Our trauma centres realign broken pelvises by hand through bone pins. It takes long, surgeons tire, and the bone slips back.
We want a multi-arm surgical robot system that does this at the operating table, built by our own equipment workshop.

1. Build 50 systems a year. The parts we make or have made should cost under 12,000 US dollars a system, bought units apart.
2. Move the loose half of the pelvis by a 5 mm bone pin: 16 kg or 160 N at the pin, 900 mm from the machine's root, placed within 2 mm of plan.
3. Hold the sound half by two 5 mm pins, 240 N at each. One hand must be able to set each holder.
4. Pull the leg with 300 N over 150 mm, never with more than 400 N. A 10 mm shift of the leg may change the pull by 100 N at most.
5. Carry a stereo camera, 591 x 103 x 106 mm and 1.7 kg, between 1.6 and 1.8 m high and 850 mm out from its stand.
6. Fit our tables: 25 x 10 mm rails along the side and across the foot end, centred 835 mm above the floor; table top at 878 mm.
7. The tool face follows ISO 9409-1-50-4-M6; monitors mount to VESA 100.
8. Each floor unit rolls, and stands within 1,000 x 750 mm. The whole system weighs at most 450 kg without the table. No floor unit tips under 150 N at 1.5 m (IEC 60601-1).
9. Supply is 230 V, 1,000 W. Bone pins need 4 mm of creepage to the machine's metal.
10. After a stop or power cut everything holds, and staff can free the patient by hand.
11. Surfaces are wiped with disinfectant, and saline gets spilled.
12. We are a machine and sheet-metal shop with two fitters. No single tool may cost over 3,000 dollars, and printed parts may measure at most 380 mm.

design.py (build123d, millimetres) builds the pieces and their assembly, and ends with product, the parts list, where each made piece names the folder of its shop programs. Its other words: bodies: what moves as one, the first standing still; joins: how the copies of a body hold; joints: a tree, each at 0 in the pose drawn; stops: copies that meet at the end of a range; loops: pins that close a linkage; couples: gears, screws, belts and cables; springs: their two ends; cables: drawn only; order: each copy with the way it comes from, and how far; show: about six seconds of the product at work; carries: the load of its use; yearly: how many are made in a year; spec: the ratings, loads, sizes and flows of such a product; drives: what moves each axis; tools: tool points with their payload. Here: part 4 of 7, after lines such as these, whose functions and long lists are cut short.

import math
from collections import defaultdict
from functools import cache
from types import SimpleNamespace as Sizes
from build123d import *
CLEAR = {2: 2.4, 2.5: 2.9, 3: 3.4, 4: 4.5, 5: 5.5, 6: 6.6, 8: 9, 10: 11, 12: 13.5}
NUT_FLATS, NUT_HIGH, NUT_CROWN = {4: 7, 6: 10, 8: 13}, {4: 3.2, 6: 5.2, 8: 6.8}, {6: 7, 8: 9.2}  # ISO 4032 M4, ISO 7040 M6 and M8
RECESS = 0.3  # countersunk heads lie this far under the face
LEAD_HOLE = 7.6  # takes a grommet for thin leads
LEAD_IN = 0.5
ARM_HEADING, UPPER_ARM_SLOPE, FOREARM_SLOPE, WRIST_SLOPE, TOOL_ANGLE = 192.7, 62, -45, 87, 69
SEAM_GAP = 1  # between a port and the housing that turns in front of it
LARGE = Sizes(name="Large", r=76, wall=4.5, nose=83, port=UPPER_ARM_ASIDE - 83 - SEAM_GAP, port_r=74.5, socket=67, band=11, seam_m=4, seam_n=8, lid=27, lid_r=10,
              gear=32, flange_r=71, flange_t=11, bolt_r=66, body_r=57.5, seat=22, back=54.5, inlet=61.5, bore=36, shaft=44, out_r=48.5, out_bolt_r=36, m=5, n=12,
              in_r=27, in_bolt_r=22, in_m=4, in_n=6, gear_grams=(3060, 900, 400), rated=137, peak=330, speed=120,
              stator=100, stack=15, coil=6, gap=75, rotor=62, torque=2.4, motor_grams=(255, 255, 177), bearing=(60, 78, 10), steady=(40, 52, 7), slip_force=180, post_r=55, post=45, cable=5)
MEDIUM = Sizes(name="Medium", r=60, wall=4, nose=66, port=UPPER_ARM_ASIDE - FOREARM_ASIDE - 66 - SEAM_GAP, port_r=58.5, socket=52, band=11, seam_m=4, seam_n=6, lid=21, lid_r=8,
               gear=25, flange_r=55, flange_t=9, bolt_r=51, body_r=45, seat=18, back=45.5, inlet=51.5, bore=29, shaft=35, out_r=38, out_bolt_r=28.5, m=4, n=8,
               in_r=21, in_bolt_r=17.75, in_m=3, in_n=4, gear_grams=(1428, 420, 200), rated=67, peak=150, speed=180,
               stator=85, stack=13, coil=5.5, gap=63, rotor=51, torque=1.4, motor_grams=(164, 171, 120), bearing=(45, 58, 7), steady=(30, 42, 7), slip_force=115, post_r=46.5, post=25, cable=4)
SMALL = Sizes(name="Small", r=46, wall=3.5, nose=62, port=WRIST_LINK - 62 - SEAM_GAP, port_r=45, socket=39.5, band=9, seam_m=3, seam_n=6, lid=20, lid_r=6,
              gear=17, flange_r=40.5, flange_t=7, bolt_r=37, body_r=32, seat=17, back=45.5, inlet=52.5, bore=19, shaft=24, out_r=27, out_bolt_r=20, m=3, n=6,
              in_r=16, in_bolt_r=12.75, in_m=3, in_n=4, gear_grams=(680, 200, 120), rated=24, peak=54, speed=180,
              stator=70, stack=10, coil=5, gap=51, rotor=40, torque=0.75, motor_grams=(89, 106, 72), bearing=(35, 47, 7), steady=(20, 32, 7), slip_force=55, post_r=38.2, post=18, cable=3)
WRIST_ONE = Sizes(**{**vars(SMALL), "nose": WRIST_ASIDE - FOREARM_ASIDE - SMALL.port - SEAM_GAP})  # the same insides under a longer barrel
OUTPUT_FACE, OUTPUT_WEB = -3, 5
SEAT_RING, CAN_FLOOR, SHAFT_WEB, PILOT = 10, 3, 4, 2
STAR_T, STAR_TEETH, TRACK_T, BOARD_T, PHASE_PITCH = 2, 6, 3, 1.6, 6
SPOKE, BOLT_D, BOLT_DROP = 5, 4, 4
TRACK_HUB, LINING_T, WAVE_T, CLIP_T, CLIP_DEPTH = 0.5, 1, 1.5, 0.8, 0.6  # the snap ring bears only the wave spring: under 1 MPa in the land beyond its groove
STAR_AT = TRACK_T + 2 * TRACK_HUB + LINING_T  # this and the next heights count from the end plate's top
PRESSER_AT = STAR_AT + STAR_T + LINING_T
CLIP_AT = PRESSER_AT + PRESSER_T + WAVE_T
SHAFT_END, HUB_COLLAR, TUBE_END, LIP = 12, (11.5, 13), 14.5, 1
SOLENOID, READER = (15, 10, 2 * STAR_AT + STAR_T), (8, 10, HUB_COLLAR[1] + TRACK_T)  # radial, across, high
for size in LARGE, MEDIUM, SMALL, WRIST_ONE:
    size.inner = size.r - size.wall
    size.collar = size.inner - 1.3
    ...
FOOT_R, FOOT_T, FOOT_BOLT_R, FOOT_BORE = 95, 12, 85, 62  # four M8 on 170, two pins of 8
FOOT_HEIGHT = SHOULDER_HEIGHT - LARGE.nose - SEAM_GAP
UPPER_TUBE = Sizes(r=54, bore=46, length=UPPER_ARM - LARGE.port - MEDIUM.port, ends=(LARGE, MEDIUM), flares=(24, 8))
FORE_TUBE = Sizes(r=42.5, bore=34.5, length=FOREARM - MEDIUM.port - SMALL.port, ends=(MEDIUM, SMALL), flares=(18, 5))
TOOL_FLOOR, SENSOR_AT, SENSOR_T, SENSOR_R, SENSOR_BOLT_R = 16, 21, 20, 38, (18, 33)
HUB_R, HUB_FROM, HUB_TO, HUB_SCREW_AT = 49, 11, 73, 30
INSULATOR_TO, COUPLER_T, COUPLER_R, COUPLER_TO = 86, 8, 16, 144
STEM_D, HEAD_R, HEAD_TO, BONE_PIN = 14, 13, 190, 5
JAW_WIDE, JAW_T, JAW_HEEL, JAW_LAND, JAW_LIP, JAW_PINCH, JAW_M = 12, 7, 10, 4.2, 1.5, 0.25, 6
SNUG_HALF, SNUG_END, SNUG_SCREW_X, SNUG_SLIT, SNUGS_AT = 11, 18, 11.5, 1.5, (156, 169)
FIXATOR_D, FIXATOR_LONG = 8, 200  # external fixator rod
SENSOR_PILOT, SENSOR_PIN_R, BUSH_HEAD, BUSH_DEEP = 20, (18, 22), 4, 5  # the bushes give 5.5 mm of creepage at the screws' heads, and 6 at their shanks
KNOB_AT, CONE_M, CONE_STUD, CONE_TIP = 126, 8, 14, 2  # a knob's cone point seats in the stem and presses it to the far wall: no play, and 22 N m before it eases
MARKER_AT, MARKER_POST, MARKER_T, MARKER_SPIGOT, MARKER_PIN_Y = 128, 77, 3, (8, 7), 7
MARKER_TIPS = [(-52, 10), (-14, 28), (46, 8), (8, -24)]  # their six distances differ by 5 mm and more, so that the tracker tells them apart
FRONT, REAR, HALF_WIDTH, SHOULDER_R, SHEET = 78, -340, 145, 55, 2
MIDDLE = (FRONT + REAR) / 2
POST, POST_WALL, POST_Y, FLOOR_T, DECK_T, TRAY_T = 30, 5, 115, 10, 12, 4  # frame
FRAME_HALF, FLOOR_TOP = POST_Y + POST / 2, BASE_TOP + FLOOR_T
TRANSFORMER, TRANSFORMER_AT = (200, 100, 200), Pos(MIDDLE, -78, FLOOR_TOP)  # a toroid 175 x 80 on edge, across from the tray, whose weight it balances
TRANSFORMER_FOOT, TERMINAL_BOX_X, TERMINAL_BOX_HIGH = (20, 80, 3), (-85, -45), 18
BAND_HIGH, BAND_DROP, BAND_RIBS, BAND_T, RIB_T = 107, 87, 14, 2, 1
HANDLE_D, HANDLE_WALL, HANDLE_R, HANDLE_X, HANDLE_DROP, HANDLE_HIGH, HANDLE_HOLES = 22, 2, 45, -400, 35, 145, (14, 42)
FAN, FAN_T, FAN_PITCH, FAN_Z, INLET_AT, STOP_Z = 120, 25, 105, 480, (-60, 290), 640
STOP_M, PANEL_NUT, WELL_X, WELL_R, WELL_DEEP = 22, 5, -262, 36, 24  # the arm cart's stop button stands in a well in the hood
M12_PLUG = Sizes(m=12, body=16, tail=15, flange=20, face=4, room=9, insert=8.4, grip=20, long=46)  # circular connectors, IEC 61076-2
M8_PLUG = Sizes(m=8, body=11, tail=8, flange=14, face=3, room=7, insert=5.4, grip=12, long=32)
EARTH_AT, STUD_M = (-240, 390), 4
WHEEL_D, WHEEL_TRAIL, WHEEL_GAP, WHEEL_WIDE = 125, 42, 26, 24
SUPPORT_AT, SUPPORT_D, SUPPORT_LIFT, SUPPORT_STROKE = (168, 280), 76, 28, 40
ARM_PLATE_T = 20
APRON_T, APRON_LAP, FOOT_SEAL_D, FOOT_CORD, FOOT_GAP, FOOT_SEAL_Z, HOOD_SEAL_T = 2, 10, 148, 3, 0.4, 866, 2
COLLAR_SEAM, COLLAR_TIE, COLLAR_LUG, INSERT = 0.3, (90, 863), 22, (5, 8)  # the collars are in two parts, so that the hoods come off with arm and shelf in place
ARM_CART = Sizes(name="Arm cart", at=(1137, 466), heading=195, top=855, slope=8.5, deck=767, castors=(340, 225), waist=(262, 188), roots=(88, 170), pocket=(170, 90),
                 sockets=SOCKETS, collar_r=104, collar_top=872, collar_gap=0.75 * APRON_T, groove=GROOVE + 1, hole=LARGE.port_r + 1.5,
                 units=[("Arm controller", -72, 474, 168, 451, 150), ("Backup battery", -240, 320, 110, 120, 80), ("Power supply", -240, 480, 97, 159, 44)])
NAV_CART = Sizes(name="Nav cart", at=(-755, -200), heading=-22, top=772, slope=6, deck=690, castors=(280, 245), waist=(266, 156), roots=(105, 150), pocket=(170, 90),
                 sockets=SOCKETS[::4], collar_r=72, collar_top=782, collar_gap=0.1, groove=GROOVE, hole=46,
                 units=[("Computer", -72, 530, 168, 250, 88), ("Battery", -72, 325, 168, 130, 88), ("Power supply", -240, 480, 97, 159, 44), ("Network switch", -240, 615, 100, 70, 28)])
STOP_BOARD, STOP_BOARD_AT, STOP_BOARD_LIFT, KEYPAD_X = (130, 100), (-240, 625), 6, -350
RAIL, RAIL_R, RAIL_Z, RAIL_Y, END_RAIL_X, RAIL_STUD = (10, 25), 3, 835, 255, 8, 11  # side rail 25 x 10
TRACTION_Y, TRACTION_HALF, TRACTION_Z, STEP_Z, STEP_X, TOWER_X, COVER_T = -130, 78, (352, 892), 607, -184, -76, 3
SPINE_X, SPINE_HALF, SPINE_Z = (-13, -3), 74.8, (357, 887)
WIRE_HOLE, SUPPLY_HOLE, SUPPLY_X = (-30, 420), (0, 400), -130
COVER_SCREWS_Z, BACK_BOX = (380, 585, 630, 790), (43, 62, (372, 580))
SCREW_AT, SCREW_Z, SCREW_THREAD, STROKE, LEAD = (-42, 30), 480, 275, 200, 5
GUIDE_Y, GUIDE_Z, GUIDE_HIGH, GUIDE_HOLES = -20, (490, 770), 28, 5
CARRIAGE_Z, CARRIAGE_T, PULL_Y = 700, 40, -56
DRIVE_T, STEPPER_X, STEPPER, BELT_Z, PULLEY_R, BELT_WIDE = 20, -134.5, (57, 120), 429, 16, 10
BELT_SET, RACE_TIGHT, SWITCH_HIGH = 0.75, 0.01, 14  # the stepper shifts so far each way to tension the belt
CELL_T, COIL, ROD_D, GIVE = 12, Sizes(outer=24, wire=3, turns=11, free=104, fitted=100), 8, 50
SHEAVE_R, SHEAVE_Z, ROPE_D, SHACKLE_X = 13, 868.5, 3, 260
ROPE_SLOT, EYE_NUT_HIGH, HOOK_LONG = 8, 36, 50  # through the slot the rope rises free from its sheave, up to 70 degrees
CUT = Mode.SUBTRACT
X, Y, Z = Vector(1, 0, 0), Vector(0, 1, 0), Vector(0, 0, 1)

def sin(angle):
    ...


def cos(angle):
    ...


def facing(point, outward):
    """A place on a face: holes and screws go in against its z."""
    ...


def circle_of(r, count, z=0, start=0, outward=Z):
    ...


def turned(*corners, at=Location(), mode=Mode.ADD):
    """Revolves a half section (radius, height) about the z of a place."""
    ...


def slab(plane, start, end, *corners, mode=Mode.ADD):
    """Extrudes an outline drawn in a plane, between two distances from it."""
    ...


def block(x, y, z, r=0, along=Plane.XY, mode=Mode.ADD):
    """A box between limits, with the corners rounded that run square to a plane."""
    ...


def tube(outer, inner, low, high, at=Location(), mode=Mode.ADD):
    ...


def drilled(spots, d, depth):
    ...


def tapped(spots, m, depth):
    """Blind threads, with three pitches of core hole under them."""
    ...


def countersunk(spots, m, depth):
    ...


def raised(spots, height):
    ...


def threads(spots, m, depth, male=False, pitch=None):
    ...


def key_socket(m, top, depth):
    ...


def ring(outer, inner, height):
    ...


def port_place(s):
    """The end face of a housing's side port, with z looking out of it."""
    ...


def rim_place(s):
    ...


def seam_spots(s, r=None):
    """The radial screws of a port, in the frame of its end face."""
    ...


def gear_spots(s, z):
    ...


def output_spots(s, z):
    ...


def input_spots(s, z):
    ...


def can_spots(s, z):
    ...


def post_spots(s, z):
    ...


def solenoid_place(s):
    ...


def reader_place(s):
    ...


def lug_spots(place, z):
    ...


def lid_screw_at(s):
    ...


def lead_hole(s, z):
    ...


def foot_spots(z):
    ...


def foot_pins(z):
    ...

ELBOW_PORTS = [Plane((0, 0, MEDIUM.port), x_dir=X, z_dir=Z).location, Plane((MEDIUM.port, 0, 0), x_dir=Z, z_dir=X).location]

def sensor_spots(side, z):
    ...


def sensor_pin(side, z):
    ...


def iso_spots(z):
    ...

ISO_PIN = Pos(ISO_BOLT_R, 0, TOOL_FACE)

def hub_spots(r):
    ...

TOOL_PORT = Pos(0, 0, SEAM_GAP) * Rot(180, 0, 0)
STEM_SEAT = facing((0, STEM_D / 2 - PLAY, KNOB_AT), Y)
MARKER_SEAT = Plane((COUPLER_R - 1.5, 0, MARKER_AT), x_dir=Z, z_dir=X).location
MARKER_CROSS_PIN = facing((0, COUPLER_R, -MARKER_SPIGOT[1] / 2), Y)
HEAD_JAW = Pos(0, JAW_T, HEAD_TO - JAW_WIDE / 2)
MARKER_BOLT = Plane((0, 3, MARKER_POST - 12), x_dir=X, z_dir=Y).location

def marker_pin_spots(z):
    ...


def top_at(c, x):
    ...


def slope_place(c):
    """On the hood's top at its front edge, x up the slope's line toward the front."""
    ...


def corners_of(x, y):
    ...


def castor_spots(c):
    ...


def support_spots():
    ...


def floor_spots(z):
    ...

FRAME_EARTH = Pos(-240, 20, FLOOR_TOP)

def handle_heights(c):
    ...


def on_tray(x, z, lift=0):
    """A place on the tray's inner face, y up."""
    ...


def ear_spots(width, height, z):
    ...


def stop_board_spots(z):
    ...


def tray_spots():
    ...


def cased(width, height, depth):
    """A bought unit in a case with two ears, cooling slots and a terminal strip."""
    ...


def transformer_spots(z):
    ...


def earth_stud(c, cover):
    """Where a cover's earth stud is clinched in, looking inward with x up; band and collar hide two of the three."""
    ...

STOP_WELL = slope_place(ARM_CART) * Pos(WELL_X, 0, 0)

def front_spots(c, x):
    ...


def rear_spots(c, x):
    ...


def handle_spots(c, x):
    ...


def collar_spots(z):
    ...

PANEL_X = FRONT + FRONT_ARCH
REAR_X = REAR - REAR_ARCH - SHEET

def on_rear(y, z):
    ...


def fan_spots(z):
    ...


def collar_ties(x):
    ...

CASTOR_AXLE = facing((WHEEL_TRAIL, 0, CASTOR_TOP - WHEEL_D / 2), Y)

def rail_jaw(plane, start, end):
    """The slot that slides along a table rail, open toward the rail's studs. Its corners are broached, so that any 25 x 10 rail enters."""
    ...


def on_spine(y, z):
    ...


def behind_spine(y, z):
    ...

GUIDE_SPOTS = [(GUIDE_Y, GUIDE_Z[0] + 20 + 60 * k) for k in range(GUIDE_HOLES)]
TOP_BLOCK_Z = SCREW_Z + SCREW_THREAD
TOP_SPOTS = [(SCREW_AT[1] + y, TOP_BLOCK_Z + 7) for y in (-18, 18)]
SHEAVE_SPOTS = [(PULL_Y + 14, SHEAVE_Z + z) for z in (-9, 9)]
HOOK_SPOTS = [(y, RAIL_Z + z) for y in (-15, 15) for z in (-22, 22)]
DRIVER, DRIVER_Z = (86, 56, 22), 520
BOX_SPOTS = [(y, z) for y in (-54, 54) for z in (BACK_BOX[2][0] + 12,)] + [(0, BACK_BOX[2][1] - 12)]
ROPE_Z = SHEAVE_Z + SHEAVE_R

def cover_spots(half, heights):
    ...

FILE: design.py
def make_top_block():
    x, y = SCREW_AT
    with BuildPart() as mount:
        block((x - 20, SPINE_X[0]), (y - 25, y + 25), (TOP_BLOCK_Z, TOP_BLOCK_Z + 14), 3)
        drilled([facing((x, y, TOP_BLOCK_Z), -Z)], 26 - RACE_TIGHT, 8)  # a 6000 bearing
        drilled([facing((x, y, TOP_BLOCK_Z), -Z)], 21, 14)
        tapped([behind_spine(*at) * Pos(0, 0, SPINE_X[0] - SPINE_X[1]) for at in TOP_SPOTS], 5, 12)
    return mount.part


def make_inner_race(bore):
    return ring(bore + 5, bore, 8)


def make_outer_race(bore):
    return ring(bore + 16, bore + 5.2, 8)


def make_ball_screw():
    with BuildPart() as screw:
        turned((0, BELT_Z - SCREW_Z - 8), (5, BELT_Z - SCREW_Z - 8), (5, -32), (6, -32), (6, 0), (8, 0), (8, SCREW_THREAD), (5, SCREW_THREAD), (5, SCREW_THREAD + 10), (0, SCREW_THREAD + 10))
    return screw.part


def make_shaft_nut():
    return ring(19, 12, 8)


def nut_spots(z):
    return [Pos(*SCREW_AT, 0) * spot for spot in circle_of(19, 4, z, 45)]


NUT_Z = CARRIAGE_Z + CARRIAGE_T


def make_ball_nut():
    with BuildPart() as nut:
        turned((8, -CARRIAGE_T), (13.98, -CARRIAGE_T), (13.98, 0), (24, 0), (24, 10), (8, 10))
        block((-20, 20), (-30, 30), (-50, 10), mode=Mode.INTERSECT)
        drilled(circle_of(19, 4, 10, 45), CLEAR[5], 10)
        drilled(circle_of(19, 4, 10, 45), 9, 5.2)
    return nut.part


def make_guide_rail():
    with BuildPart() as rail:
        slab(Plane.XY, *GUIDE_Z, *[(SPINE_X[0] - x, GUIDE_Y + side * y) for side in (1, -1) for x, y in [(0, 7.5), (5, 7.5), (7, 5.5), (10, 5.5), (12, 7.5), (15, 7.5)][::side]])
        drilled([on_spine(*at) * Pos(0, 0, 15) for at in GUIDE_SPOTS], CLEAR[4], 15)
        drilled([on_spine(*at) * Pos(0, 0, 15) for at in GUIDE_SPOTS], 7.5, 5.3)
    return rail.part


GUIDE_TOP = SPINE_X[0] - GUIDE_HIGH


def carriage_spots(x):
    return [facing((x, GUIDE_Y + y, CARRIAGE_Z + CARRIAGE_T / 2 + z), -X) for y, z in corners_of(13, 13)]


def make_guide_block():
    middle = CARRIAGE_Z + CARRIAGE_T / 2
    with BuildPart() as runner:
        block((GUIDE_TOP, SPINE_X[0] - 4.3), (GUIDE_Y - 17, GUIDE_Y + 17), (middle - 25, middle + 25))
        slab(Plane.XY, 0, 1000, *[(SPINE_X[0] - x, GUIDE_Y + side * y) for side in (1, -1) for x, y in [(0, 7.55), (5, 7.55), (7, 5.55), (10, 5.55), (12, 7.55), (15.5, 7.55)][::side]], mode=CUT)
        drilled(carriage_spots(GUIDE_TOP), 4, 6)
    return runner.part


def make_carriage():
    x, y = SCREW_AT
    with BuildPart() as carriage:
        slab(Plane.XY, CARRIAGE_Z, NUT_Z, (x - 20, PULL_Y - 14, 6), (x + 14, PULL_Y - 14, 6), (x + 14, GUIDE_Y - 24, 2), (GUIDE_TOP, GUIDE_Y - 24, 5.5), (GUIDE_TOP, y - 22, 5.5), (x + 20, y - 22, 3), (x + 20, y + 24, 8), (x - 20, y + 24, 8))
        drilled([Pos(x, y, NUT_Z)], 28, CARRIAGE_T)
        tapped(nut_spots(NUT_Z), 5, 13)
        drilled([Pos(x, PULL_Y, NUT_Z)], ROD_D + 0.1, CARRIAGE_T)
        drilled(carriage_spots(x - 20), CLEAR[4], 22)
    return carriage.part


def make_load_cell():
    return ring(26, ROD_D + 1, CELL_T)


def make_traction_spring():
    return ring(COIL.outer, COIL.outer - 2 * COIL.wire, COIL.fitted)


SPRING_FOOT, ROD_TOP = CARRIAGE_Z - CELL_T - COIL.fitted, NUT_Z + NUT_CROWN[ROD_D] + 8


def make_pull_rod():
    with BuildPart() as rod:
        turned((0, SPRING_FOOT - 4), (13, SPRING_FOOT - 4, -LEAD_IN), (13, SPRING_FOOT), (7.5, SPRING_FOOT), (7.5, CARRIAGE_Z - CELL_T - GIVE), (ROD_D / 2, CARRIAGE_Z - CELL_T - GIVE), (ROD_D / 2, ROD_TOP, -0.6), (0, ROD_TOP))
    return rod.part


def make_eye_nut():
    with BuildPart() as nut:
        tube(10, 0, 0, 8.5)
        with Locations((0, 0, EYE_NUT_HIGH / 2 + 0.5)):
            Torus(EYE_NUT_HIGH / 2 - 4.5, 4, rotation=(90, 0, 0))
        drilled([Pos(0, 0, 10)], ROD_D, 10)
    return nut.part


def make_stepper():
    half = STEPPER[0] / 2
    with BuildPart() as motor:
        block((-half, half), (-half, half), (0, STEPPER[1]), 7)
        tube(18, 0, -3, 0)
        tube(40, half - 2, 42, 45, mode=CUT)
        drilled([facing((0, 0, -3), -Z)], 10.1, 20)
        drilled([facing((x, y, 0), -Z) for x, y in corners_of(18, 18)], 4, 8)
    return motor.part


def make_stepper_shaft():
    with BuildPart() as shaft:
        tube(5, 0, BELT_Z - SCREW_Z - 8, 16.5)
    return shaft.part


PULLEY_SCREW = facing((0, 11, BELT_WIDE / 2 + 5.5), Y)


def make_belt_pulley():
    with BuildPart() as pulley:
        half = BELT_WIDE / 2 + 0.5
        turned((5, -half - 1), (PULLEY_R + 3, -half - 1), (PULLEY_R + 3, -half), (PULLEY_R, -half), (PULLEY_R, half), (PULLEY_R + 3, half), (PULLEY_R + 3, half + 1), (11, half + 1), (11, half + 9), (5, half + 9))
        drilled([PULLEY_SCREW], 4, 7)
    return pulley.part


def make_slip_pulley():
    """A toothed pulley on a slip hub, whose linings, disc springs and setting nut lie under it."""
    low = -BELT_WIDE / 2 - 1.5
    with BuildPart() as pulley:
        add(make_belt_pulley())
        turned((5, low), (16, low), (16, low - 5, -1), (12, low - 5), (12, low - 11, -1), (5, low - 11))
    return pulley.part


def make_toothed_belt():
    with BuildPart() as belt:
        with BuildSketch():
            SlotCenterToCenter(SCREW_AT[0] - STEPPER_X, 2 * PULLEY_R + 3)
            SlotCenterToCenter(SCREW_AT[0] - STEPPER_X, 2 * PULLEY_R, mode=CUT)
        extrude(amount=BELT_WIDE / 2, both=True)
    return belt.part


SHEAVE_AXLE = Plane((SCREW_AT[0] + SHEAVE_R, PULL_Y, SHEAVE_Z), x_dir=X, z_dir=-Y).location


def make_sheave():
    root = SHEAVE_R - ROPE_D / 2 - 0.1
    with BuildPart() as sheave:
        turned((4.05, -5), (SHEAVE_R + 1.5, -5), (SHEAVE_R + 1.5, -2), (root, -2), (root, 2), (SHEAVE_R + 1.5, 2), (SHEAVE_R + 1.5, 5), (4.05, 5))
    return sheave.part


def make_sheave_block():
    with BuildPart() as mount:
        block((SCREW_AT[0] + 4, SPINE_X[0]), (PULL_Y + 5.3, PULL_Y + 22), (SHEAVE_Z - 15, SHEAVE_Z + 15), 3, Plane.XZ)
        drilled([SHEAVE_AXLE * Pos(0, 0, -5.3)], 6, 16.7)
        tapped([behind_spine(*at) * Pos(0, 0, SPINE_X[0] - SPINE_X[1]) for at in SHEAVE_SPOTS], 5, 9)
    return mount.part


def make_sheave_bolt():
    with BuildPart() as bolt:
        turned((0, -15), (3, -15, -0.6), (3, -5.3), (4, -5.3), (4, 5.3), (6.5, 5.3), (6.5, 10.5, -0.5), (0, 10.5))
        key_socket(5, 10.5, 3)
    return bolt.part


def make_snap_shackle():
    """Joins the rope to the traction bow; a pull on its plunger opens it under full load, with or without power."""
    with BuildPart() as shackle:
        with Locations((0, 0, 4)):
            with Locations((-14, 0)):
                Torus(7, 2)
            with Locations((22, 0)):
                Torus(11, 3)
        block((-8, 12), (-6, 6), (0, 8), 3)
        turned((0, 0), (1.5, 0), (1.5, 8), (4, 8), (4, 14, 1), (0, 14), at=facing((4, -6, 4), -Y))
    return shackle.part


def make_end_switch():
    with BuildPart() as switch:
        block((-4, 4), (-4, 4), (0, SWITCH_HIGH), 1)
        drilled([Pos(0, 0, SWITCH_HIGH)], CLEAR[3], SWITCH_HIGH)
    return switch.part


def make_stepper_driver():
    return cased(*DRIVER)


HOOK_PLANE = Plane((END_RAIL_X, 0, RAIL_Z), x_dir=-X, z_dir=Y)
HOOK_KNOB = facing((END_RAIL_X, 0, RAIL_Z - 32), -Z)


def make_rail_hook():
    with BuildPart() as hook:
        block((SPINE_X[1], END_RAIL_X + 12), (-HOOK_LONG / 2, HOOK_LONG / 2), (RAIL_Z - 32, RAIL_Z + 32), 3, Plane.XZ)
        rail_jaw(HOOK_PLANE, -HOOK_LONG, HOOK_LONG)
        tapped([on_spine(*at) * Pos(0, 0, SPINE_X[0] - SPINE_X[1]) for at in HOOK_SPOTS], 5, 12)
        drilled([HOOK_KNOB], 8, 21)
    return hook.part


def traction_body(inset):
    half, low, high = TRACTION_HALF - inset, TRACTION_Z[0] + inset, TRACTION_Z[1] - inset
    with BuildPart() as body:
        slab(Plane.XZ, -half, half, (20, low), (20, high), (TOWER_X + inset, high, 22 - inset), (TOWER_X + inset, STEP_Z - inset, 14 + inset), (STEP_X + inset, STEP_Z - inset, 26 - inset), (STEP_X + inset, low, 22 - inset))
        fillet([e for e in body.edges() if abs(abs(e.center().Y) - half) < 0.01 and e.center().X < 19], 12 - inset)
        split(bisect_by=Plane.YZ.offset(SPINE_X[1] + inset), keep=Keep.BOTTOM)
    return body.part


LAMP_SPOT, SUPPLY_SPOT, COVER_SEAM = Pos(-118, 0, STEP_Z), facing((SUPPLY_X, 0, TRACTION_Z[0]), -Z), STEP_Z + 15


def traction_cover(side):
    with BuildPart() as cover:  # one cover, parted to fit the printer
        add(traction_body(0))
        add(traction_body(COVER_T), mode=CUT)
        countersunk(cover_spots(TRACTION_HALF, COVER_SCREWS_Z), 3, 4)
        drilled([LAMP_SPOT], 16, COVER_T)
        drilled([SUPPLY_SPOT], M12_PLUG.body + 0.5, COVER_T)
        block((SCREW_AT[0] + 2, 20), (PULL_Y - ROPE_SLOT / 2, PULL_Y + ROPE_SLOT / 2), (ROPE_Z, TRACTION_Z[1]), 3, mode=CUT)
        block((TOWER_X, TOWER_X + 1), (16 - TRACTION_HALF, TRACTION_HALF - 16), (COVER_SEAM + 10, TRACTION_Z[1] - 26), 12, Plane.YZ, CUT)  # sunk face
        split(bisect_by=Plane.XY.offset(COVER_SEAM + 0.1 * side), keep=Keep.TOP if side > 0 else Keep.BOTTOM)
    return cover.part


def make_tower_cover():
    return traction_cover(1)


def make_step_cover():
    return traction_cover(-1)


def make_traction_fascia():
    with BuildPart() as fascia:
        slab(Plane.XZ, -64, 64, (STEP_X - 9, 447, 4), (STEP_X - 9, STEP_Z + 6, 32), (-96, STEP_Z + 6, 3), (-96, STEP_Z), (STEP_X, STEP_Z, 26), (STEP_X, 447))
        block((STEP_X - 10, STEP_X - 5), (-50, 50), (462, 560), 10, Plane.YZ, CUT)
        drilled([LAMP_SPOT * Pos(0, 0, 6)], 27, 6)
    return fascia.part


def make_traction_lamp():
    with BuildPart() as lamp:
        turned((0, -COVER_T), (7.8, -COVER_T), (7.8, 0), (13, 0), (13, 14), (12, 14), (12, 58, 3), (0, 58))
    return lamp.part


def make_driver_box():
    deep, half, (low, high) = BACK_BOX
    with BuildPart() as box:
        block((SPINE_X[1], deep), (-half, half), (low, high), 8, Plane.YZ)
        block((SPINE_X[1], deep - COVER_T), (COVER_T - half, half - COVER_T), (low + COVER_T, high - COVER_T), 5, Plane.YZ, CUT)
        for at in BOX_SPOTS:
            tube(6, 0, 0, deep - SPINE_X[1], behind_spine(*at))
        drilled([facing((deep, *at), X) for at in BOX_SPOTS], CLEAR[4], deep + 5)
        drilled([facing((deep, *at), X) for at in BOX_SPOTS], 8, deep - SPINE_X[1] - 6)
    return box.part


# ---- The lists that the layout fills
pieces, places, bodies = {}, defaultdict(list), defaultdict(list, frame=[])
joins, joints, drives, stops, loops, couples, springs, cables, order = ([] for _ in range(9))
STANDARD = {"Cap screw": "ISO4762", "Button screw": "ISO7380", "Sunk screw": "ISO10642", "Set screw": "ISO4026"}
ALU, STEEL, STAINLESS = "aluminium 6061-T6", "mild steel S235", "stainless steel 304"
WHITE, GREY, DARK, BLACK = "#eef0f2 paint", "#737a7c paint", "#4c5457 paint", "#17191b paint"


def made(name, material, finish, **more):
    pieces[name] = {"folder": name.lower().replace(" ", "_"), "material": material, "finish": finish, **more}


def bought(name, sold_as, material, finish, grams, **more):
    pieces[name] = {"bought": sold_as, "material": material, "finish": finish, "grams": grams, **more}


class Site:
    """A frame in which copies are put, the body that they belong to, and the list of steps that they go into."""

    def __init__(self, frame, body="frame", steps=order):
        self.frame, self.body, self.steps = frame, body, steps

    def at(self, place=Location(), body=None):
        return Site(self.frame * place, body or self.body, self.steps)

    def aside(self):
        return Site(self.frame, self.body, [])

    def point(self, *p):
        return (self.frame * Pos(Vector(*p))).position

    def way(self, direction):
        return self.point(direction) - self.frame.position

    def place(self, piece, spot=Location(), body=None):
        places[piece].append(self.frame * spot)
        name = f"{piece}-{len(places[piece])}"
        bodies[body or self.body].append(name)
        return name

    def step(self, names, way=Z, travel=60, **more):
        self.steps.append({"put": names, **(more or {"from": self.way(way), "travel": travel})})

    def put(self, piece, spot=Location(), way=Z, travel=60, body=None, join=None, **more):
        name = self.place(piece, spot, body)
        self.step([name], way, travel, **more)
        if join:
            joins.append([name, *join])
        return name

    def unit(self, parts, spot=Location(), way=Z, travel=60):
        """The parts of one bought unit, each a name or (name, body), in one step."""
        names = [self.place(part, spot) if isinstance(part, str) else self.place(part[0], spot, part[1]) for part in parts]
        self.step(names, way, travel)
        return names

    def screws(self, kind, m, length, spots, body=None, room=2):
        piece, rows = f"{kind} M{m}x{length}", defaultdict(list)
        if kind in STANDARD:
            pieces[piece] = {"bought": f"{STANDARD[kind]} M{m}x{length}"}
        else:
            bought(piece, f"three-wing knob with stud M{m} x {length}", "stainless steel", "stainless steel", m ** 3 // 6, threads=threads([Location()], m, length, True))
        for spot in raised(spots, -RECESS) if kind == "Sunk screw" else spots:
            rows[tuple(round(v, 6) for v in Plane(spot).z_dir)].append(self.place(piece, spot, body))
        for way, names in rows.items():
            self.step(names, Vector(way), length + room)
        return [name for names in rows.values() for name in names]

    def dowel(self, d, length, spot, pressed_into, way=Z, travel=50):
        piece = f"Hardened dowel {d}x{length}"
        bought(piece, f"hardened dowel pin {d} m6 x {length}, ISO 8734", "hardened steel", "bright steel", round(d * d * length / 162, 1))
        return self.put(piece, spot, way, travel, join=(pressed_into, "press"))

    def bring(self, group, name, way=Z, travel=60):
        self.steps += [{"group": name, "steps": group.steps}, {"put": ["@" + name], "from": self.way(way), "travel": travel}]

    def joint(self, name, kind, on, moves, at=(0, 0, 0), axis=Z, **more):
        joints.append({"name": name, "type": kind, "on": on, "moves": moves, "at": self.point(at), "axis": self.way(axis), **more})

    def via(self, *p, way=None, body=None):
        """A point of a cable."""
        return [body or self.body, self.point(*p), *([self.way(way)] if way else [])]


def cable(d, *through, finish="black rubber"):
    cables.append({"d": d, "finish": finish, "through": list(through)})


# ---- Arm: its pieces
for s in LARGE, MEDIUM, SMALL:
    gear = f"strain wave reducer, hollow joint unit size {s.gear}, 100 to 1, {s.rated} N m"
    motor = f"frameless servo motor kit, stator {s.stator} by {s.stack}, 48 V, {s.torque} N m, potted"
    bearing = "thin section bearing {} x {} x {}, radial".format(*s.bearing)
    made(f"{s.name} housing", "aluminium A356", "#7d8382 paint")
    made(f"{s.name} lid", "PA12", "#c9ccce paint")
    made(f"{s.name} gasket", "foam", "black rubber")
    made(f"{s.name} seam ring", "rubber NBR", "black rubber")
    made(f"{s.name} brake star", "steel C45", "blackened steel")
    made(f"{s.name} pressure plate", "stainless spring steel 301", "stainless steel")
    made(f"{s.name} drive board", "FR4", "green")
    for part in "output flange", "cable tube", "encoder hub", "rotor shaft", "motor can", "end plate":
        made(f"{s.name} {part}", ALU, "aluminium")
    bought(f"{s.name} reducer housing", gear, "alloy steel", "grey steel", s.gear_grams[0], threads=threads(can_spots(s, s.back), 3, 7))
    bought(f"{s.name} reducer output", gear, "bearing steel", "bright steel", s.gear_grams[1], threads=threads(output_spots(s, OUTPUT_FACE), s.m, 2 * s.m + 1))
    bought(f"{s.name} reducer input", gear, "alloy steel", "bright steel", s.gear_grams[2], threads=threads(input_spots(s, s.inlet), s.in_m, 5))
    bought(f"{s.name} stator iron", motor, "laminated silicon steel", "steel", s.motor_grams[0])
    bought(f"{s.name} stator windings", motor, "copper, potted", "copper", s.motor_grams[1])
    bought(f"{s.name} rotor", motor, "steel ring with neodymium magnets", "nickel", s.motor_grams[2])
    bought(f"{s.name} bearing inner", bearing, "bearing steel", "bright steel", s.bearing[0] * s.bearing[2] // 18)
    bought(f"{s.name} bearing outer", bearing, "bearing steel", "bright steel", s.bearing[0] * s.bearing[2] // 10)
    steady = "thin section bearing {} x {} x {}, radial, shielded".format(*s.steady)
    bought(f"{s.name} steady inner", steady, "bearing steel", "bright steel", s.steady[0] // 4)
    bought(f"{s.name} steady outer", steady, "bearing steel", "bright steel", s.steady[0] * 5 // 8)
    bought(f"{s.name} brake lining", f"friction washer {2 * s.root_r:g} x {s.bearing[0] + 0.2:g} x {LINING_T}, coefficient 0.3", "phenolic fibre", "#6b4a2f plastic", 1)
    bought(f"{s.name} wave spring", f"wave spring washer for a {s.bearing[0]} shaft, free height 3, {s.slip_force} N at {WAVE_T}, drawn flat", "spring steel", "blackened steel", 2)
    bought(f"{s.name} retaining ring", f"plain snap ring (circlip) for a {s.bearing[0]} shaft, light duty", "spring steel", "bright steel", 2, flexible=True)
    bought(f"{s.name} motor track", f"magnetic encoder ring with hub, bore {s.bearing[0]}, incremental", "stainless steel", "#50453c plastic", s.bearing[0] // 2)
    bought(f"{s.name} output track", f"magnetic encoder ring, bore {s.steady[0]}, absolute 18 bit", "aluminium with magnetised rim", "#50453c plastic", s.bearing[0] // 2)
    bought(f"{s.name} standoff", f"hexagon standoff M3 x {s.post}, long stud", "brass", "brass", s.post // 6,
           threads=threads([Location()], 3, s.bearing[2] + 5, True) + threads([Pos(0, 0, s.post)], 3, 7))
made("Wrist one housing", "aluminium A356", "#7d8382 paint")
made("Wrist one lid", "PA12", "#c9ccce paint")
made("Elbow bend", "aluminium A356", "#7d8382 paint")
bought("Lead grommet", f"rubber sleeve grommet for a {LEAD_HOLE} hole", "rubber NBR", "black rubber", 0.2)
bought("Encoder head", "two-track magnetic encoder read head, 5 V", "plastic", "black plastic", 4)
LOCKING_SOLENOID = f"locking solenoid 24 V 2 W, stroke {BOLT_DROP}, bolt {BOLT_D} in bronze guides for 200 N across it, thrown by a spring"
bought("Brake solenoid", LOCKING_SOLENOID, "steel and copper", "zinc steel", 11)
bought("Brake pin", LOCKING_SOLENOID, "hardened steel", "bright steel", 2)
for name in "Arm foot", "Upper arm tube", "Forearm tube", "Tool body", "Tool flange":
    made(name, ALU, "aluminium")
made("Hub cover", "PA12", WHITE)
made("Insulator", "phenolic laminate", "#d8cdb4 plastic")
bought("Insulating bush", "insulating shoulder bush for M6, 8 x 13, head 13 x 4", "glass-filled PEEK", "#d8cdb4 plastic", 1)
pieces["Dowel 6x10"] = {"bought": "ISO2338 6x10"}
made("Coupler", "stainless steel 303", "stainless steel")
made("Pin head", "stainless steel 303", "stainless steel")
made("Marker post", "stainless steel 303", "stainless steel")
made("Stem collar", "stainless steel 303", "stainless steel")
for name in "Pin jaw", "Rod jaw":
    made(name, "stainless steel 420", "stainless steel")
bought("Fixator rod", f"external fixator rod {FIXATOR_D} x {FIXATOR_LONG}", "stainless steel", "stainless steel", 79)
bought("Rod coupling", f"external fixator pin-to-rod coupling, {BONE_PIN} to {FIXATOR_D}, open jaws, serrated swivel", "stainless steel", "stainless steel", 75)
bought("Cone knob", f"three-wing knob with hardened cone point stud M{CONE_M} x {CONE_STUD}", "stainless steel", "stainless steel", 40,
       threads=threads([Location()], CONE_M, CONE_STUD - CONE_TIP, True))
bought("Spring pin 3x20", "slotted spring pin ISO 8752 3 x 20", "stainless spring steel", "stainless steel", 0.7)
made("Marker frame", ALU, "aluminium")
bought("Force sensor", "six-axis force and torque sensor 76 x 20 with CAN, for 12 to 60 V, wired to 48 V", "aluminium", "black anodised", 230,
       threads=threads(sensor_spots(0, SENSOR_AT) + sensor_spots(1, SENSOR_AT + SENSOR_T), 4, 8))
bought("Marker sphere", "reflective marker sphere 11.5 on an M3 post", "plastic", "#c8c8c8 plastic", 2, threads=threads([Location()], 3, MARKER_T, True))


def joint_module(site, name, s, output, turn, shell=None):
    """Builds one joint aside, with its housing on the site's body and its output, turned so far, on another."""
    module, rotor, size = site.aside(), f"{name} rotor", s.name
    driven = module.at(Rot(0, 0, turn), output)
    housing = module.put(f"{shell or size} housing")
    gear = [module.place(f"{size} reducer housing"), driven.place(f"{size} reducer output"), module.place(f"{size} reducer input", body=rotor)]
    module.step(gear, -Z, s.inlet + 5)
    module.screws("Cap screw", s.m, 4 * s.m, gear_spots(s, s.seat - s.flange_t))
    can = module.put(f"{size} motor can", travel=2 * s.nose)
    module.screws("Sunk screw", 3, 8, can_spots(s, s.back + CAN_FLOOR))
    shaft = module.put(f"{size} rotor shaft", travel=2 * s.nose, body=rotor)
    module.screws("Cap screw", s.in_m, 8, input_spots(s, s.inlet + SHAFT_WEB), rotor)
    motor = module.unit([f"{size} stator iron", f"{size} stator windings", (f"{size} rotor", rotor)], Pos(0, 0, s.stack_at), travel=2 * s.nose)
    plate = module.put(f"{size} end plate", travel=2 * s.nose)
    module.put("Lead grommet", Pos(lead_hole(s, s.plate_top)), travel=2 * s.nose, join=(plate, "glue"))
    races = module.unit([f"{size} bearing outer", (f"{size} bearing inner", rotor)], Pos(0, 0, s.plate_at), travel=2 * s.nose)
    joins.extend([[motor[0], can, "glue"], [motor[2], shaft, "glue"], [races[0], plate, "glue"], [races[1], shaft, "press"]])
    stack = module.at(Pos(0, 0, s.plate_top), rotor)
    stack.put(f"{size} motor track", travel=2 * s.nose, join=(shaft, "glue"))
    stack.put(f"{size} brake lining", Pos(0, 0, STAR_AT - LINING_T), travel=2 * s.nose)
    star = stack.put(f"{size} brake star", Pos(0, 0, STAR_AT), travel=2 * s.nose, body=f"{name} star")
    lining = stack.put(f"{size} brake lining", Pos(0, 0, STAR_AT + STAR_T), travel=2 * s.nose)
    stack.put(f"{size} pressure plate", Pos(0, 0, PRESSER_AT), travel=2 * s.nose)
    stack.put(f"{size} wave spring", Pos(0, 0, CLIP_AT - WAVE_T), travel=2 * s.nose)
    stack.put(f"{size} retaining ring", Pos(0, 0, CLIP_AT), travel=2 * s.nose)
    flange = driven.put(f"{size} output flange", way=-Z)
    driven.screws("Cap screw", s.m, 10 if s.m == 3 else 12, output_spots(s, OUTPUT_FACE - OUTPUT_WEB))
    sleeve = driven.put(f"{size} cable tube", travel=3 * s.nose, join=(flange, "glue"))
    encoder = driven.at(Pos(0, 0, s.plate_top)).aside()
    hub = encoder.put(f"{size} encoder hub", join=(sleeve, "glue"))
    steady = encoder.unit([f"{size} steady inner", (f"{size} steady outer", rotor)], Pos(0, 0, HUB_COLLAR[0] - s.steady[2]), -Z, 15)
    joins.extend([[steady[0], hub, "glue"], [steady[1], shaft, "glue"]])
    encoder.put(f"{size} output track", Pos(0, 0, HUB_COLLAR[1]), travel=10, join=(hub, "glue"))
    module.bring(encoder, f"{name} encoder", Z, 2 * s.nose)
    module.put("Encoder head", reader_place(s), travel=2 * s.nose)
    bolt = module.unit(["Brake solenoid", ("Brake pin", f"{name} brake")], solenoid_place(s), travel=2 * s.nose)
    module.screws("Cap screw", 3, 6, lug_spots(solenoid_place(s), 2) + lug_spots(reader_place(s), 2))
    module.step([module.place(f"{size} standoff", spot) for spot in post_spots(s, s.plate_top)], travel=2 * s.nose)
    module.put(f"{size} drive board", Pos(0, 0, s.board_at))
    module.put(f"{size} gasket", rim_place(s), join=(housing, "glue"))  # self-adhesive
    module.put(f"{shell or size} lid")
    module.screws("Cap screw", 3, 12, post_spots(s, lid_screw_at(s)))
    site.joint(rotor, "hinge", site.body, rotor)
    site.joint(f"{name} star", "hinge", rotor, f"{name} star", (0, 0, s.plate_top + STAR_AT), holds_by=[lining, star])
    site.at(solenoid_place(s)).joint(f"{name} brake", "slide", site.body, f"{name} brake", (0, 0, SOLENOID[2] / 2), -X, range=[0, BOLT_DROP])
    drives.append({"joint": f"{name} brake", "by": bolt, "rated": 2, "peak": 2, "speed": 400})
    couples.append({"follows": rotor, "drive": name, "ratio": -100, "between": [gear[2], gear[1]], "unit": True})
    drives.append({"joint": name, "by": [motor[0], motor[2]], "rated": s.rated, "peak": s.peak, "speed": s.speed, "brake": True})
    return module


def seam(port, s):
    """Screws a spigot into the port at this site, and stretches the ring over the screws."""
    port.screws("Sunk screw", s.seam_m, 2 * s.seam_m + 4 if s is not SMALL else 8, seam_spots(s), room=22 if s.seam_m == 3 else 2)
    port.put(f"{s.name} seam ring", in_place="opened")


def onto(port, turn, body):
    """The site of a joint whose output flange sits in this port."""
    return port.at(Pos(0, 0, SEAM_GAP) * Rot(0, 0, turn), body)


def before(port, s, turn, body):
    """The site of a joint whose side port takes the spigot that ends at this face."""
    return port.at(Rot(0, 0, turn) * Rot(180, 0, 0) * port_place(s).inverse(), body)


def arm(foot):
    """Stacks the arm on its foot."""
    turn = 90 + ARM_HEADING - ARM_CART.heading
    top = foot.at(Pos(0, 0, FOOT_HEIGHT))
    j1 = onto(top, turn, "shoulder")
    j2 = onto(j1.at(port_place(LARGE)), 90 - UPPER_ARM_SLOPE, "upper arm")
    upper = j2.at(port_place(LARGE))
    j3 = before(upper.at(Pos(0, 0, UPPER_TUBE.length)), MEDIUM, 0, "upper arm")
    bend = j3.at(Pos(0, 0, -SEAM_GAP - MEDIUM.port) * Rot(0, 0, 180 + UPPER_ARM_SLOPE - FOREARM_SLOPE), "forearm")
    fore = bend.at(ELBOW_PORTS[1])
    j4 = before(fore.at(Pos(0, 0, FORE_TUBE.length)), WRIST_ONE, 180, "forearm")
    j5 = before(j4.at(Pos(0, 0, -SEAM_GAP) * Rot(180, 0, 0)), SMALL, FOREARM_SLOPE - WRIST_SLOPE, "wrist 1")
    j6 = before(j5.at(Pos(0, 0, -SEAM_GAP) * Rot(180, 0, 0)), SMALL, -TOOL_ANGLE, "wrist 2")
    tool = j6.at(Rot(180, 0, 0) * Rot(0, 0, 180), "tool")
    for site, name, output, port, back in (j1, "base", "frame", top, -turn), (j2, "shoulder", "shoulder", j1.at(port_place(LARGE)), UPPER_ARM_SLOPE - 90):
        site.bring(joint_module(site, name, LARGE, output, back), f"{name} joint", Z, 30)
        seam(port, LARGE)
    upper.put("Upper arm tube", travel=30)
    seam(upper, LARGE)
    j3.bring(joint_module(j3, "elbow", MEDIUM, "forearm", UPPER_ARM_SLOPE - FOREARM_SLOPE), "elbow joint", -X, 30)
    seam(j3.at(port_place(MEDIUM)), MEDIUM)
    bend.put("Elbow bend", way=-Z, travel=30)
    seam(bend.at(ELBOW_PORTS[0]), MEDIUM)
    fore.put("Forearm tube", travel=30)
    seam(fore, MEDIUM)
    for site, name, s, output, turn, shell in [(j4, "wrist 1", WRIST_ONE, "wrist 1", WRIST_SLOPE - FOREARM_SLOPE, "Wrist one"),
                                               (j5, "wrist 2", SMALL, "wrist 2", TOOL_ANGLE, None), (j6, "wrist 3", SMALL, "tool", 0, None)]:
        site.bring(joint_module(site, name, s, output, turn, shell), f"{name} joint", -X, 30)
        seam(site.at(port_place(s)), SMALL)
    gripper(tool)
    for site, name, on, moves, span in [(j1, "base", "frame", "shoulder", (-360, 360)), (j2, "shoulder", "shoulder", "upper arm", (-360, 360)),
                                        (j3, "elbow", "upper arm", "forearm", (-160 - UPPER_ARM_SLOPE + FOREARM_SLOPE, 160 - UPPER_ARM_SLOPE + FOREARM_SLOPE)),
                                        (j4, "wrist 1", "forearm", "wrist 1", (-360, 360)), (j5, "wrist 2", "wrist 1", "wrist 2", (-360, 360)), (j6, "wrist 3", "wrist 2", "tool", (-360, 360))]:
        site.joint(name, "hinge", on, moves, range=span)
    return Sizes(j1=j1, j2=j2, j3=j3, j4=j4, j5=j5, j6=j6, upper=upper, bend=bend, fore=fore, tool=tool)


def gripper(tool):
    """Force sensor, ISO flange and pin gripper; x is up, toward the marker."""
    head = tool.aside()
    head.dowel(4, 10, sensor_pin(0, TOOL_FLOOR + 10), head.put("Tool body"), Z, 30)
    head.put("Force sensor")
    head.screws("Cap screw", 4, 10, sensor_spots(0, TOOL_FLOOR))
    flange = head.aside()
    flange.dowel(4, 10, sensor_pin(1, SENSOR_AT + SENSOR_T - 5), flange.put("Tool flange"), -Z, 10)
    head.bring(flange, "pinned flange")
    head.screws("Cap screw", 4, 10, sensor_spots(1, SENSOR_AT + SENSOR_T + 4))
    tool.bring(head, "tool flange", Z, 30)
    seam(tool.at(TOOL_PORT), SMALL)
    tool.put("Hub cover", travel=70)
    tool.screws("Sunk screw", 3, 8, hub_spots(HUB_R))
    tool.put("Dowel 6x10", ISO_PIN * Pos(0, 0, -5), join=("Tool flange-1", "glue"))  # retaining compound
    tool.put("Insulator")
    coupler = tool.put("Coupler")
    tool.step([tool.place("Insulating bush", spot) for spot in iso_spots(INSULATOR_TO + COUPLER_T)])
    tool.screws("Cap screw", 6, 55, iso_spots(INSULATOR_TO + COUPLER_T + BUSH_HEAD))
    post = tool.at(MARKER_SEAT)
    stem = post.put("Marker post", travel=12, join=(coupler, "press"))
    post.put("Spring pin 3x20", MARKER_CROSS_PIN * Pos(0, 0, -COUPLER_R - 10), Y, 30, join=(stem, "press"))
    frame = post.at(MARKER_BOLT * Rot(0, 0, 180))
    for spot in marker_pin_spots(MARKER_T - 10):
        frame.dowel(3, 10, spot, stem, travel=15)
    frame.put("Marker frame", travel=10)
    frame.screws("Button screw", 4, 10, [Pos(0, 0, MARKER_T)])
    frame.step([frame.place("Marker sphere", Pos(x, y, MARKER_T)) for x, y in MARKER_TIPS], travel=10)
    tool.bring(pin_clamps(tool), "pin clamps")
    tool.put("Cone knob", STEM_SEAT * Pos(0, 0, CONE_STUD - CONE_TIP), Y, CONE_STUD + 2)


def pin_clamps(tool):
    clamps = tool.aside()
    head = clamps.put("Pin head")
    # The outer collar turns until its jaws meet the knob, the inner one's jaws until they meet the coupler
    for k, z, turn, swivel in (1, SNUGS_AT[1], {"range": [-160, 56]}, {}), (2, SNUGS_AT[0], {}, {"range": [-207, 67]}):
        snug = clamps.at(Pos(0, 0, z) * Rot(0, 0, -90) * Rot(180 * k, 0, 0), f"rod collar {k}")
        collar = snug.place("Stem collar")
        clamps.step([collar], -Z, 100)
        pair = snug.at(Pos(SNUG_SCREW_X, SNUG_HALF + JAW_T, 0), f"rod jaws {k}")
        jaws = [pair.put("Rod jaw", Rot(flip, 0, 0), Y, 20) for flip in (180, 0)]
        pair.screws("Cap screw", JAW_M, 35, [facing((0, JAW_T, 0), Y)], snug.body)
        snug.joint(snug.body, "hinge", tool.body, snug.body, holds_by=[collar, head], **turn)
        pair.joint(pair.body, "hinge", snug.body, pair.body, axis=Y, holds_by=[jaws[0], collar], **swivel)
    clamps.put("Pin jaw", HEAD_JAW, Y, 20)
    clamps.screws("Wing knob", JAW_M, 20, [HEAD_JAW * facing((0, JAW_T, 0), Y)])
    return clamps

# ---- Carts: their pieces
for c in ARM_CART, NAV_CART:
    made(f"{c.name} base", "cast iron", DARK if c is ARM_CART else GREY)
    for part in "post", "deck":
        made(f"{c.name} {part}", STEEL, "#9aa0a4 paint")
    made(f"{c.name} tray", STEEL, "zinc steel")
    for part in "hood", "front panel", "rear panel":
        made(f"{c.name} {part}", "aluminium 5052-H32", WHITE)
    for part in "front arch", "rear arch":
        made(f"{c.name} {part}", "ABS", "#737a7c plastic")
    for part in "collar", "rear collar":
        made(f"{c.name} {part}", "PA12", "#687073 paint")
    for part in "left band", "right band":
        made(f"{c.name} {part}", "aluminium 6063-T6", "#8f9392 paint" if c is ARM_CART else "#cfd4d8 paint")
made("Floor plate", STEEL, "#9aa0a4 paint")
made("Arm plate", ALU, "aluminium")
made("Handle", STAINLESS, "stainless steel")
made("Handle block", ALU, "aluminium")
made("Handle plug", ALU, "aluminium")
made("Stop board", "FR4", "green")
bought("Arm controller", "six-axis robot controller, 230 V, with 48 V 600 W supply limited to 400 W, CAN, network port and stop input", "steel", "#a9adb0 paint", 4700)
bought("Transformer", "medical isolating transformer 230 V 1200 VA, toroid, potted in a case, with inrush limiter and thermal fuse", "steel and copper", "#30343a paint", 12000)
bought("Backup battery", "backup supply 24 V 3 Ah, 10 A, with charger, protection board and thermistor", "steel", "#30343a paint", 1300)
bought("Power supply", "medical power supply 230 V to 24 V, 300 W", "aluminium", "aluminium", 800)
bought("Computer", "medical computer, 24 V 90 W", "aluminium", "#30343a paint", 3800)
bought("Battery", "backup supply 24 V 9 Ah, with protection board and thermistor", "steel", "#30343a paint", 3200)
bought("Network switch", "network switch 24 V 30 W with powered ports", "steel", "#3b4a63 paint", 300)
bought("Earth tag", "crimped ring terminal for the earth wire, M4", "brass", "brass", 2)
pieces["Earth stud"], pieces[f"Nut M{STUD_M}"] = {"bought": f"STUD M{STUD_M}x8"}, {"bought": f"ISO4032 M{STUD_M}"}
bought("Board spacer", "plain spacer 6 x 3.2 x 6", "nylon", "white plastic", 1)
for part, finish, grams in ("body", "#d9dcd6 plastic", 600), ("wheels", "#6f7577 plastic", 520), ("hub", "#e4e7e6 plastic", 30):
    bought(f"Castor {part}", "medical twin-wheel castor 125 with brake, stem M12, 125 kg", "polyamide", finish, grams, **({"threads": threads([Location()], 12, 16, True)} if part == "body" else {}))
bought("Support case", "electric floor support, linear actuator 24 V 1500 N, stroke 40, self-locking, with a load switch set to 350 N", "steel", "#26282b paint", 1500, threads=threads([Location()], 12, 16, True))
bought("Support ram", "electric floor support, linear actuator 24 V 1500 N, stroke 40, self-locking, with a load switch set to 350 N", "steel", "#26282b paint", 700)
bought("Fan", "cabinet fan 120 by 25, 24 V 3 W, with M4 inserts", "plastic", "black plastic", 150, threads=threads(fan_spots(0), 4, FAN_T))
bought("Mains inlet", "snap-in C14 mains inlet for a 2 mm panel, 10 A, with a switch and two fuses T 5 A", "plastic", "black plastic", 35)
bought("Mains plug", "moulded C13 connector of a mains cord, 10 A", "PVC", "black plastic", 25)
bought("Wall plug", "moulded three-pin plug of a mains cord, 10 A", "PVC", "black plastic", 45)
made("Stop well", "PA12", DARK)
made("Foot apron", "foam", "black rubber")
pieces["Foot seal"], pieces["Heat insert"] = {"bought": f"ORING {FOOT_SEAL_D}x{FOOT_CORD}"}, {"bought": f"INSERT M4x{INSERT[1]}"}
for name in "Front hood seal", "Rear hood seal":
    bought(name, f"self-adhesive closed-cell EPDM sponge strip, {HOOD_SEAL_T} thick, cut to length for the {name.lower()}", "foam", "black rubber", 2)
for name, k, coding in [("Network", M12_PLUG, "D, 4 pins, 4 A"), ("Link", M12_PLUG, "B, 5 pins, 4 A"), ("Holder", M12_PLUG, "A, 4 pins, 4 A"), ("Traction", M12_PLUG, "L, 5 pins, 12 A"),
                        ("Lock", M8_PLUG, "A, 4 pins, 3 A")]:
    mouth = [Pos(0, 0, k.face)]
    bought(f"{name} socket", f"circular connector M{k.m} {coding}, keyed panel socket", "brass", "nickel", k.body,
           threads=threads(mouth, k.m, k.room, pitch=1) + (threads([Location()], k.body, k.tail, True, 1.5) if k is M12_PLUG else []))
    bought(f"{name} plug", f"circular cable plug M{k.m} {coding}, keyed, straight", "polyamide and brass", "black plastic", k.grip, threads=threads(mouth, k.m, k.room - 0.5, True, 1))
for name, m, pitch in ("Socket nut", M12_PLUG.body, 1.5), ("Button nut", STOP_M, 1):
    bought(name, f"panel nut M{m} x {pitch}", "polyamide", "black plastic", 1, threads=threads([Pos(0, 0, PANEL_NUT)], m, PANEL_NUT, pitch=pitch))
bought("Stop button", "emergency stop, 22 mm, two break contacts", "plastic", "#c0281e plastic", 50, threads=threads([Location()], STOP_M, 14, True, 1))
bought("Keypad", "self-adhesive membrane keypad, two keys", "polyester", "#3c4144 plastic", 8)


def chassis(c):
    """Base, castors and welded frame."""
    cart = Site(Pos(*c.at) * Rot(0, 0, c.heading)).aside()
    cart.put(f"{c.name} base")
    for spot in castor_spots(c):
        castor = cart.at(Plane(spot.position, x_dir=-X, z_dir=-Z).location)
        hubs = [castor.place("Castor hub", CASTOR_AXLE * Rot(flip, 0, 0) * Pos(0, 0, WHEEL_GAP / 2 + WHEEL_WIDE - 4)) for flip in (0, 180)]
        castor.step([castor.place("Castor body"), castor.place("Castor wheels", CASTOR_AXLE), *hubs], Z, 20)
    for k, spot in enumerate(support_spots() if c is ARM_CART else [], 1):
        name, support = f"support {k}", cart.at(spot)
        # Its screw locks itself, listed as a brake. Once on the floor it runs on until it bears 350 N, which the stroke allows on an uneven floor too:
        # the feet take the play and two thirds of the weight, while the braked castors stay down and keep the cart's long stance.
        # Only after all four load switches have tripped does the controller move the arm
        drives.append({"joint": name, "by": support.unit(["Support case", ("Support ram", name)], travel=20), "rated": 1500, "peak": 1500, "speed": 5, "brake": True})
        support.joint(name, "slide", "frame", name, (0, 0, 100), range=[0, SUPPORT_STROKE])
    frame = cart.aside()
    floor = frame.put("Floor plate")
    posts = [frame.put(f"{c.name} post", Pos(MIDDLE + x, y), join=(floor, "weld")) for x, y in corners_of((FRONT - REAR - POST) / 2, POST_Y)]
    deck = frame.put(f"{c.name} deck")
    joins.extend([deck, post, "weld"] for post in posts)  # MIG fillets
    frame.put("Earth tag", FRAME_EARTH, travel=10)
    frame.screws("Cap screw", STUD_M, 8, [FRAME_EARTH * Pos(0, 0, 1)])
    cart.bring(frame, f"{c.name} frame")
    bolts = cart.screws("Cap screw", 8, 25, floor_spots(FLOOR_TOP))
    cart.steps[-1] = {"put": bolts, "path": [cart.way(Z) * 40, cart.way(-Y) * 300]}
    return cart


def earthed(cart, c, cover):
    """A cover with its earth stud, tag and nut, built aside; the paint is masked under the tag."""
    group = cart.aside()
    sheet, stud = group.put(f"{c.name} {cover}"), group.at(earth_stud(c, cover))
    stud.put("Earth stud", way=-Z, travel=10, join=(sheet, "press"))
    stud.put("Earth tag", Pos(0, 0, SHEET + 0.03), travel=10)
    stud.put(f"Nut M{STUD_M}", Pos(0, 0, SHEET + 1.03), travel=10)
    return group, sheet


def panel_socket(site, kind, spot, wall):
    site.put(f"{kind} socket", spot, Plane(spot).z_dir, 20)
    site.put("Socket nut", spot * Pos(0, 0, -wall - PANEL_NUT), -Plane(spot).z_dir, 20)


def stop_button(site, spot):
    site.put("Stop button", spot, Plane(spot).z_dir)
    site.put("Button nut", spot * Pos(0, 0, -SHEET - PANEL_NUT), -Plane(spot).z_dir, 45)


def cart_arch(cart, c, end, x, outward):
    if c is NAV_CART:
        cart.put(f"{c.name} {end} arch", way=outward, travel=40)
        return
    group = cart.aside()
    frame = group.put(f"{c.name} {end} arch")
    group.put(f"{end.title()} hood seal", Pos(outward * c.groove), -outward, 10, join=(frame, "glue"))
    cart.bring(group, f"sealed {end} arch", outward, 40)


def cabinet(cart, c):
    """The transformer, the tray with the other electrics, and the covers."""
    cart.put("Transformer", TRANSFORMER_AT, -Y, 120)
    bolts = cart.at(TRANSFORMER_AT).screws("Cap screw", 6, 12, transformer_spots(TRANSFORMER_FOOT[2]))
    cart.steps[-1] = {"put": bolts, "path": [cart.way(Z) * 40, cart.way(-Y) * 300]}
    tray = cart.aside()
    tray.put(f"{c.name} tray")
    for name, x, z, width, height, _ in c.units:
        unit = tray.at(on_tray(x, z))
        unit.put(name)
        unit.screws("Cap screw", 4, 6, ear_spots(width, height, 2))
    tray.put("Earth tag", on_tray(*EARTH_AT), -Y)
    tray.screws("Cap screw", STUD_M, 6, [on_tray(*EARTH_AT, 1)])
    if c is ARM_CART:
        board = tray.at(on_tray(*STOP_BOARD_AT))
        board.step([board.place("Board spacer", spot) for spot in stop_board_spots(0)])
        board.put("Stop board", Pos(0, 0, STOP_BOARD_LIFT))
        board.screws("Cap screw", 3, 12, stop_board_spots(STOP_BOARD_LIFT + BOARD_T))
    cart.bring(tray, f"{c.name} electrics", Y, 200)
    cart.screws("Button screw", 5, 10, tray_spots())
    cart_arch(cart, c, "front", FRONT, X)
    cart.bring(earthed(cart, c, "front panel")[0], f"{c.name} front", X, 30)
    cart.screws("Button screw", 4, 35, front_spots(c, PANEL_X + SHEET))
    roof, hood = earthed(cart, c, "hood")
    if c is NAV_CART:
        roof.put(f"{c.name} rear collar", travel=30, join=(hood, "glue"))  # transfer tape: it slides off with the hood
    cart.bring(roof, f"{c.name} roof", -X, 460)
    cart_arch(cart, c, "rear", REAR, -X)
    back, panel = earthed(cart, c, "rear panel")
    fan = back.at(on_rear(0, FAN_Z))
    fan.put("Fan", Pos(0, 0, -SHEET), -Z)
    fan.screws("Button screw", 4, 10, fan_spots(0))
    back.put("Mains inlet", on_rear(*INLET_AT), -X, join=(panel, "press"))
    for kind, y, z in c.sockets:
        panel_socket(back, kind, on_rear(y, z), SHEET)
    if c is NAV_CART:
        stop_button(back, on_rear(0, STOP_Z))
    cart.bring(back, f"{c.name} back", -X)
    cart.screws("Button screw", 4, 20, rear_spots(c, REAR_X))
    low = handle_heights(c)[0] - HANDLE_HOLES[0]
    cart.step([cart.place("Handle block", Pos(HANDLE_X, y, low)) for y in (-POST_Y, POST_Y)], -X)
    cart.put("Handle", Pos(HANDLE_X, 0, low), -X)
    cart.step([cart.place("Handle plug", Pos(HANDLE_X, y, low)) for y in (-POST_Y, POST_Y)], -Z)
    cart.screws("Cap screw", 5, 80, handle_spots(c, HANDLE_X - HANDLE_D / 2))
    for name, side in ("left", 1), ("right", -1):
        middle = (MIDDLE, side * HALF_WIDTH, top_at(c, MIDDLE) - BAND_DROP - BAND_HIGH / 2)
        cart.put(f"{c.name} {name} band", Plane(middle, x_dir=Vector(cos(c.slope), 0, sin(c.slope)) * -side, z_dir=Y * side).location, Y * side, 20, join=(hood, "glue"))  # foam tape
    if c is ARM_CART:
        cart.put("Foot apron", slope_place(c), travel=70)
        cart.put("Foot seal", Pos(0, 0, FOOT_SEAL_Z), travel=30, join=("Arm foot-1", "press"))  # stretched over the foot
        front = cart.aside()
        collar = front.put(f"{c.name} collar")
        for spot in collar_ties(0):
            front.put("Heat insert", spot, -X, 15, join=(collar, "press"))
        cart.bring(front, "front collar")
        cart.steps[-1] = {"put": ["@front collar"], "path": [cart.way(Z) * 4, cart.way(X * cos(c.slope) + Z * sin(c.slope)) * 120]}
        cart.put(f"{c.name} rear collar", way=-X, travel=120)
        cart.screws("Cap screw", 4, 30, collar_ties(-COLLAR_LUG), room=35)
    else:
        cart.put(f"{c.name} collar", travel=1000)
    cart.screws("Sunk screw", 4, 25 if c is ARM_CART else 20, collar_spots(c.collar_top))
    if c is ARM_CART:
        cart.put("Keypad", slope_place(c) * Pos(KEYPAD_X, 0, 0), join=(hood, "glue"))
        well = cart.at(STOP_WELL).aside()
        well.put("Stop well", join=(hood, "glue"))  # foam tape
        stop_button(well, Pos(0, 0, -WELL_DEEP))
        cart.at(STOP_WELL).bring(well, "stop well", Z, 80)


arm_cart = chassis(ARM_CART)
arm_cart.put("Arm plate", Pos(0, 0, ARM_CART.deck))
foot = arm_cart.at(Pos(0, 0, ARM_CART.deck + ARM_PLATE_T))
pieces["Dowel 8x24"] = {"bought": "ISO2338 8x24"}
for spot in foot_pins(-14):
    foot.put("Dowel 8x24", spot, join=("Arm plate-1", "press"))
foot.put("Arm foot")
foot.screws("Cap screw", 8, 45, foot_spots(FOOT_T))
cabinet(arm_cart, ARM_CART)
robot = arm(foot)
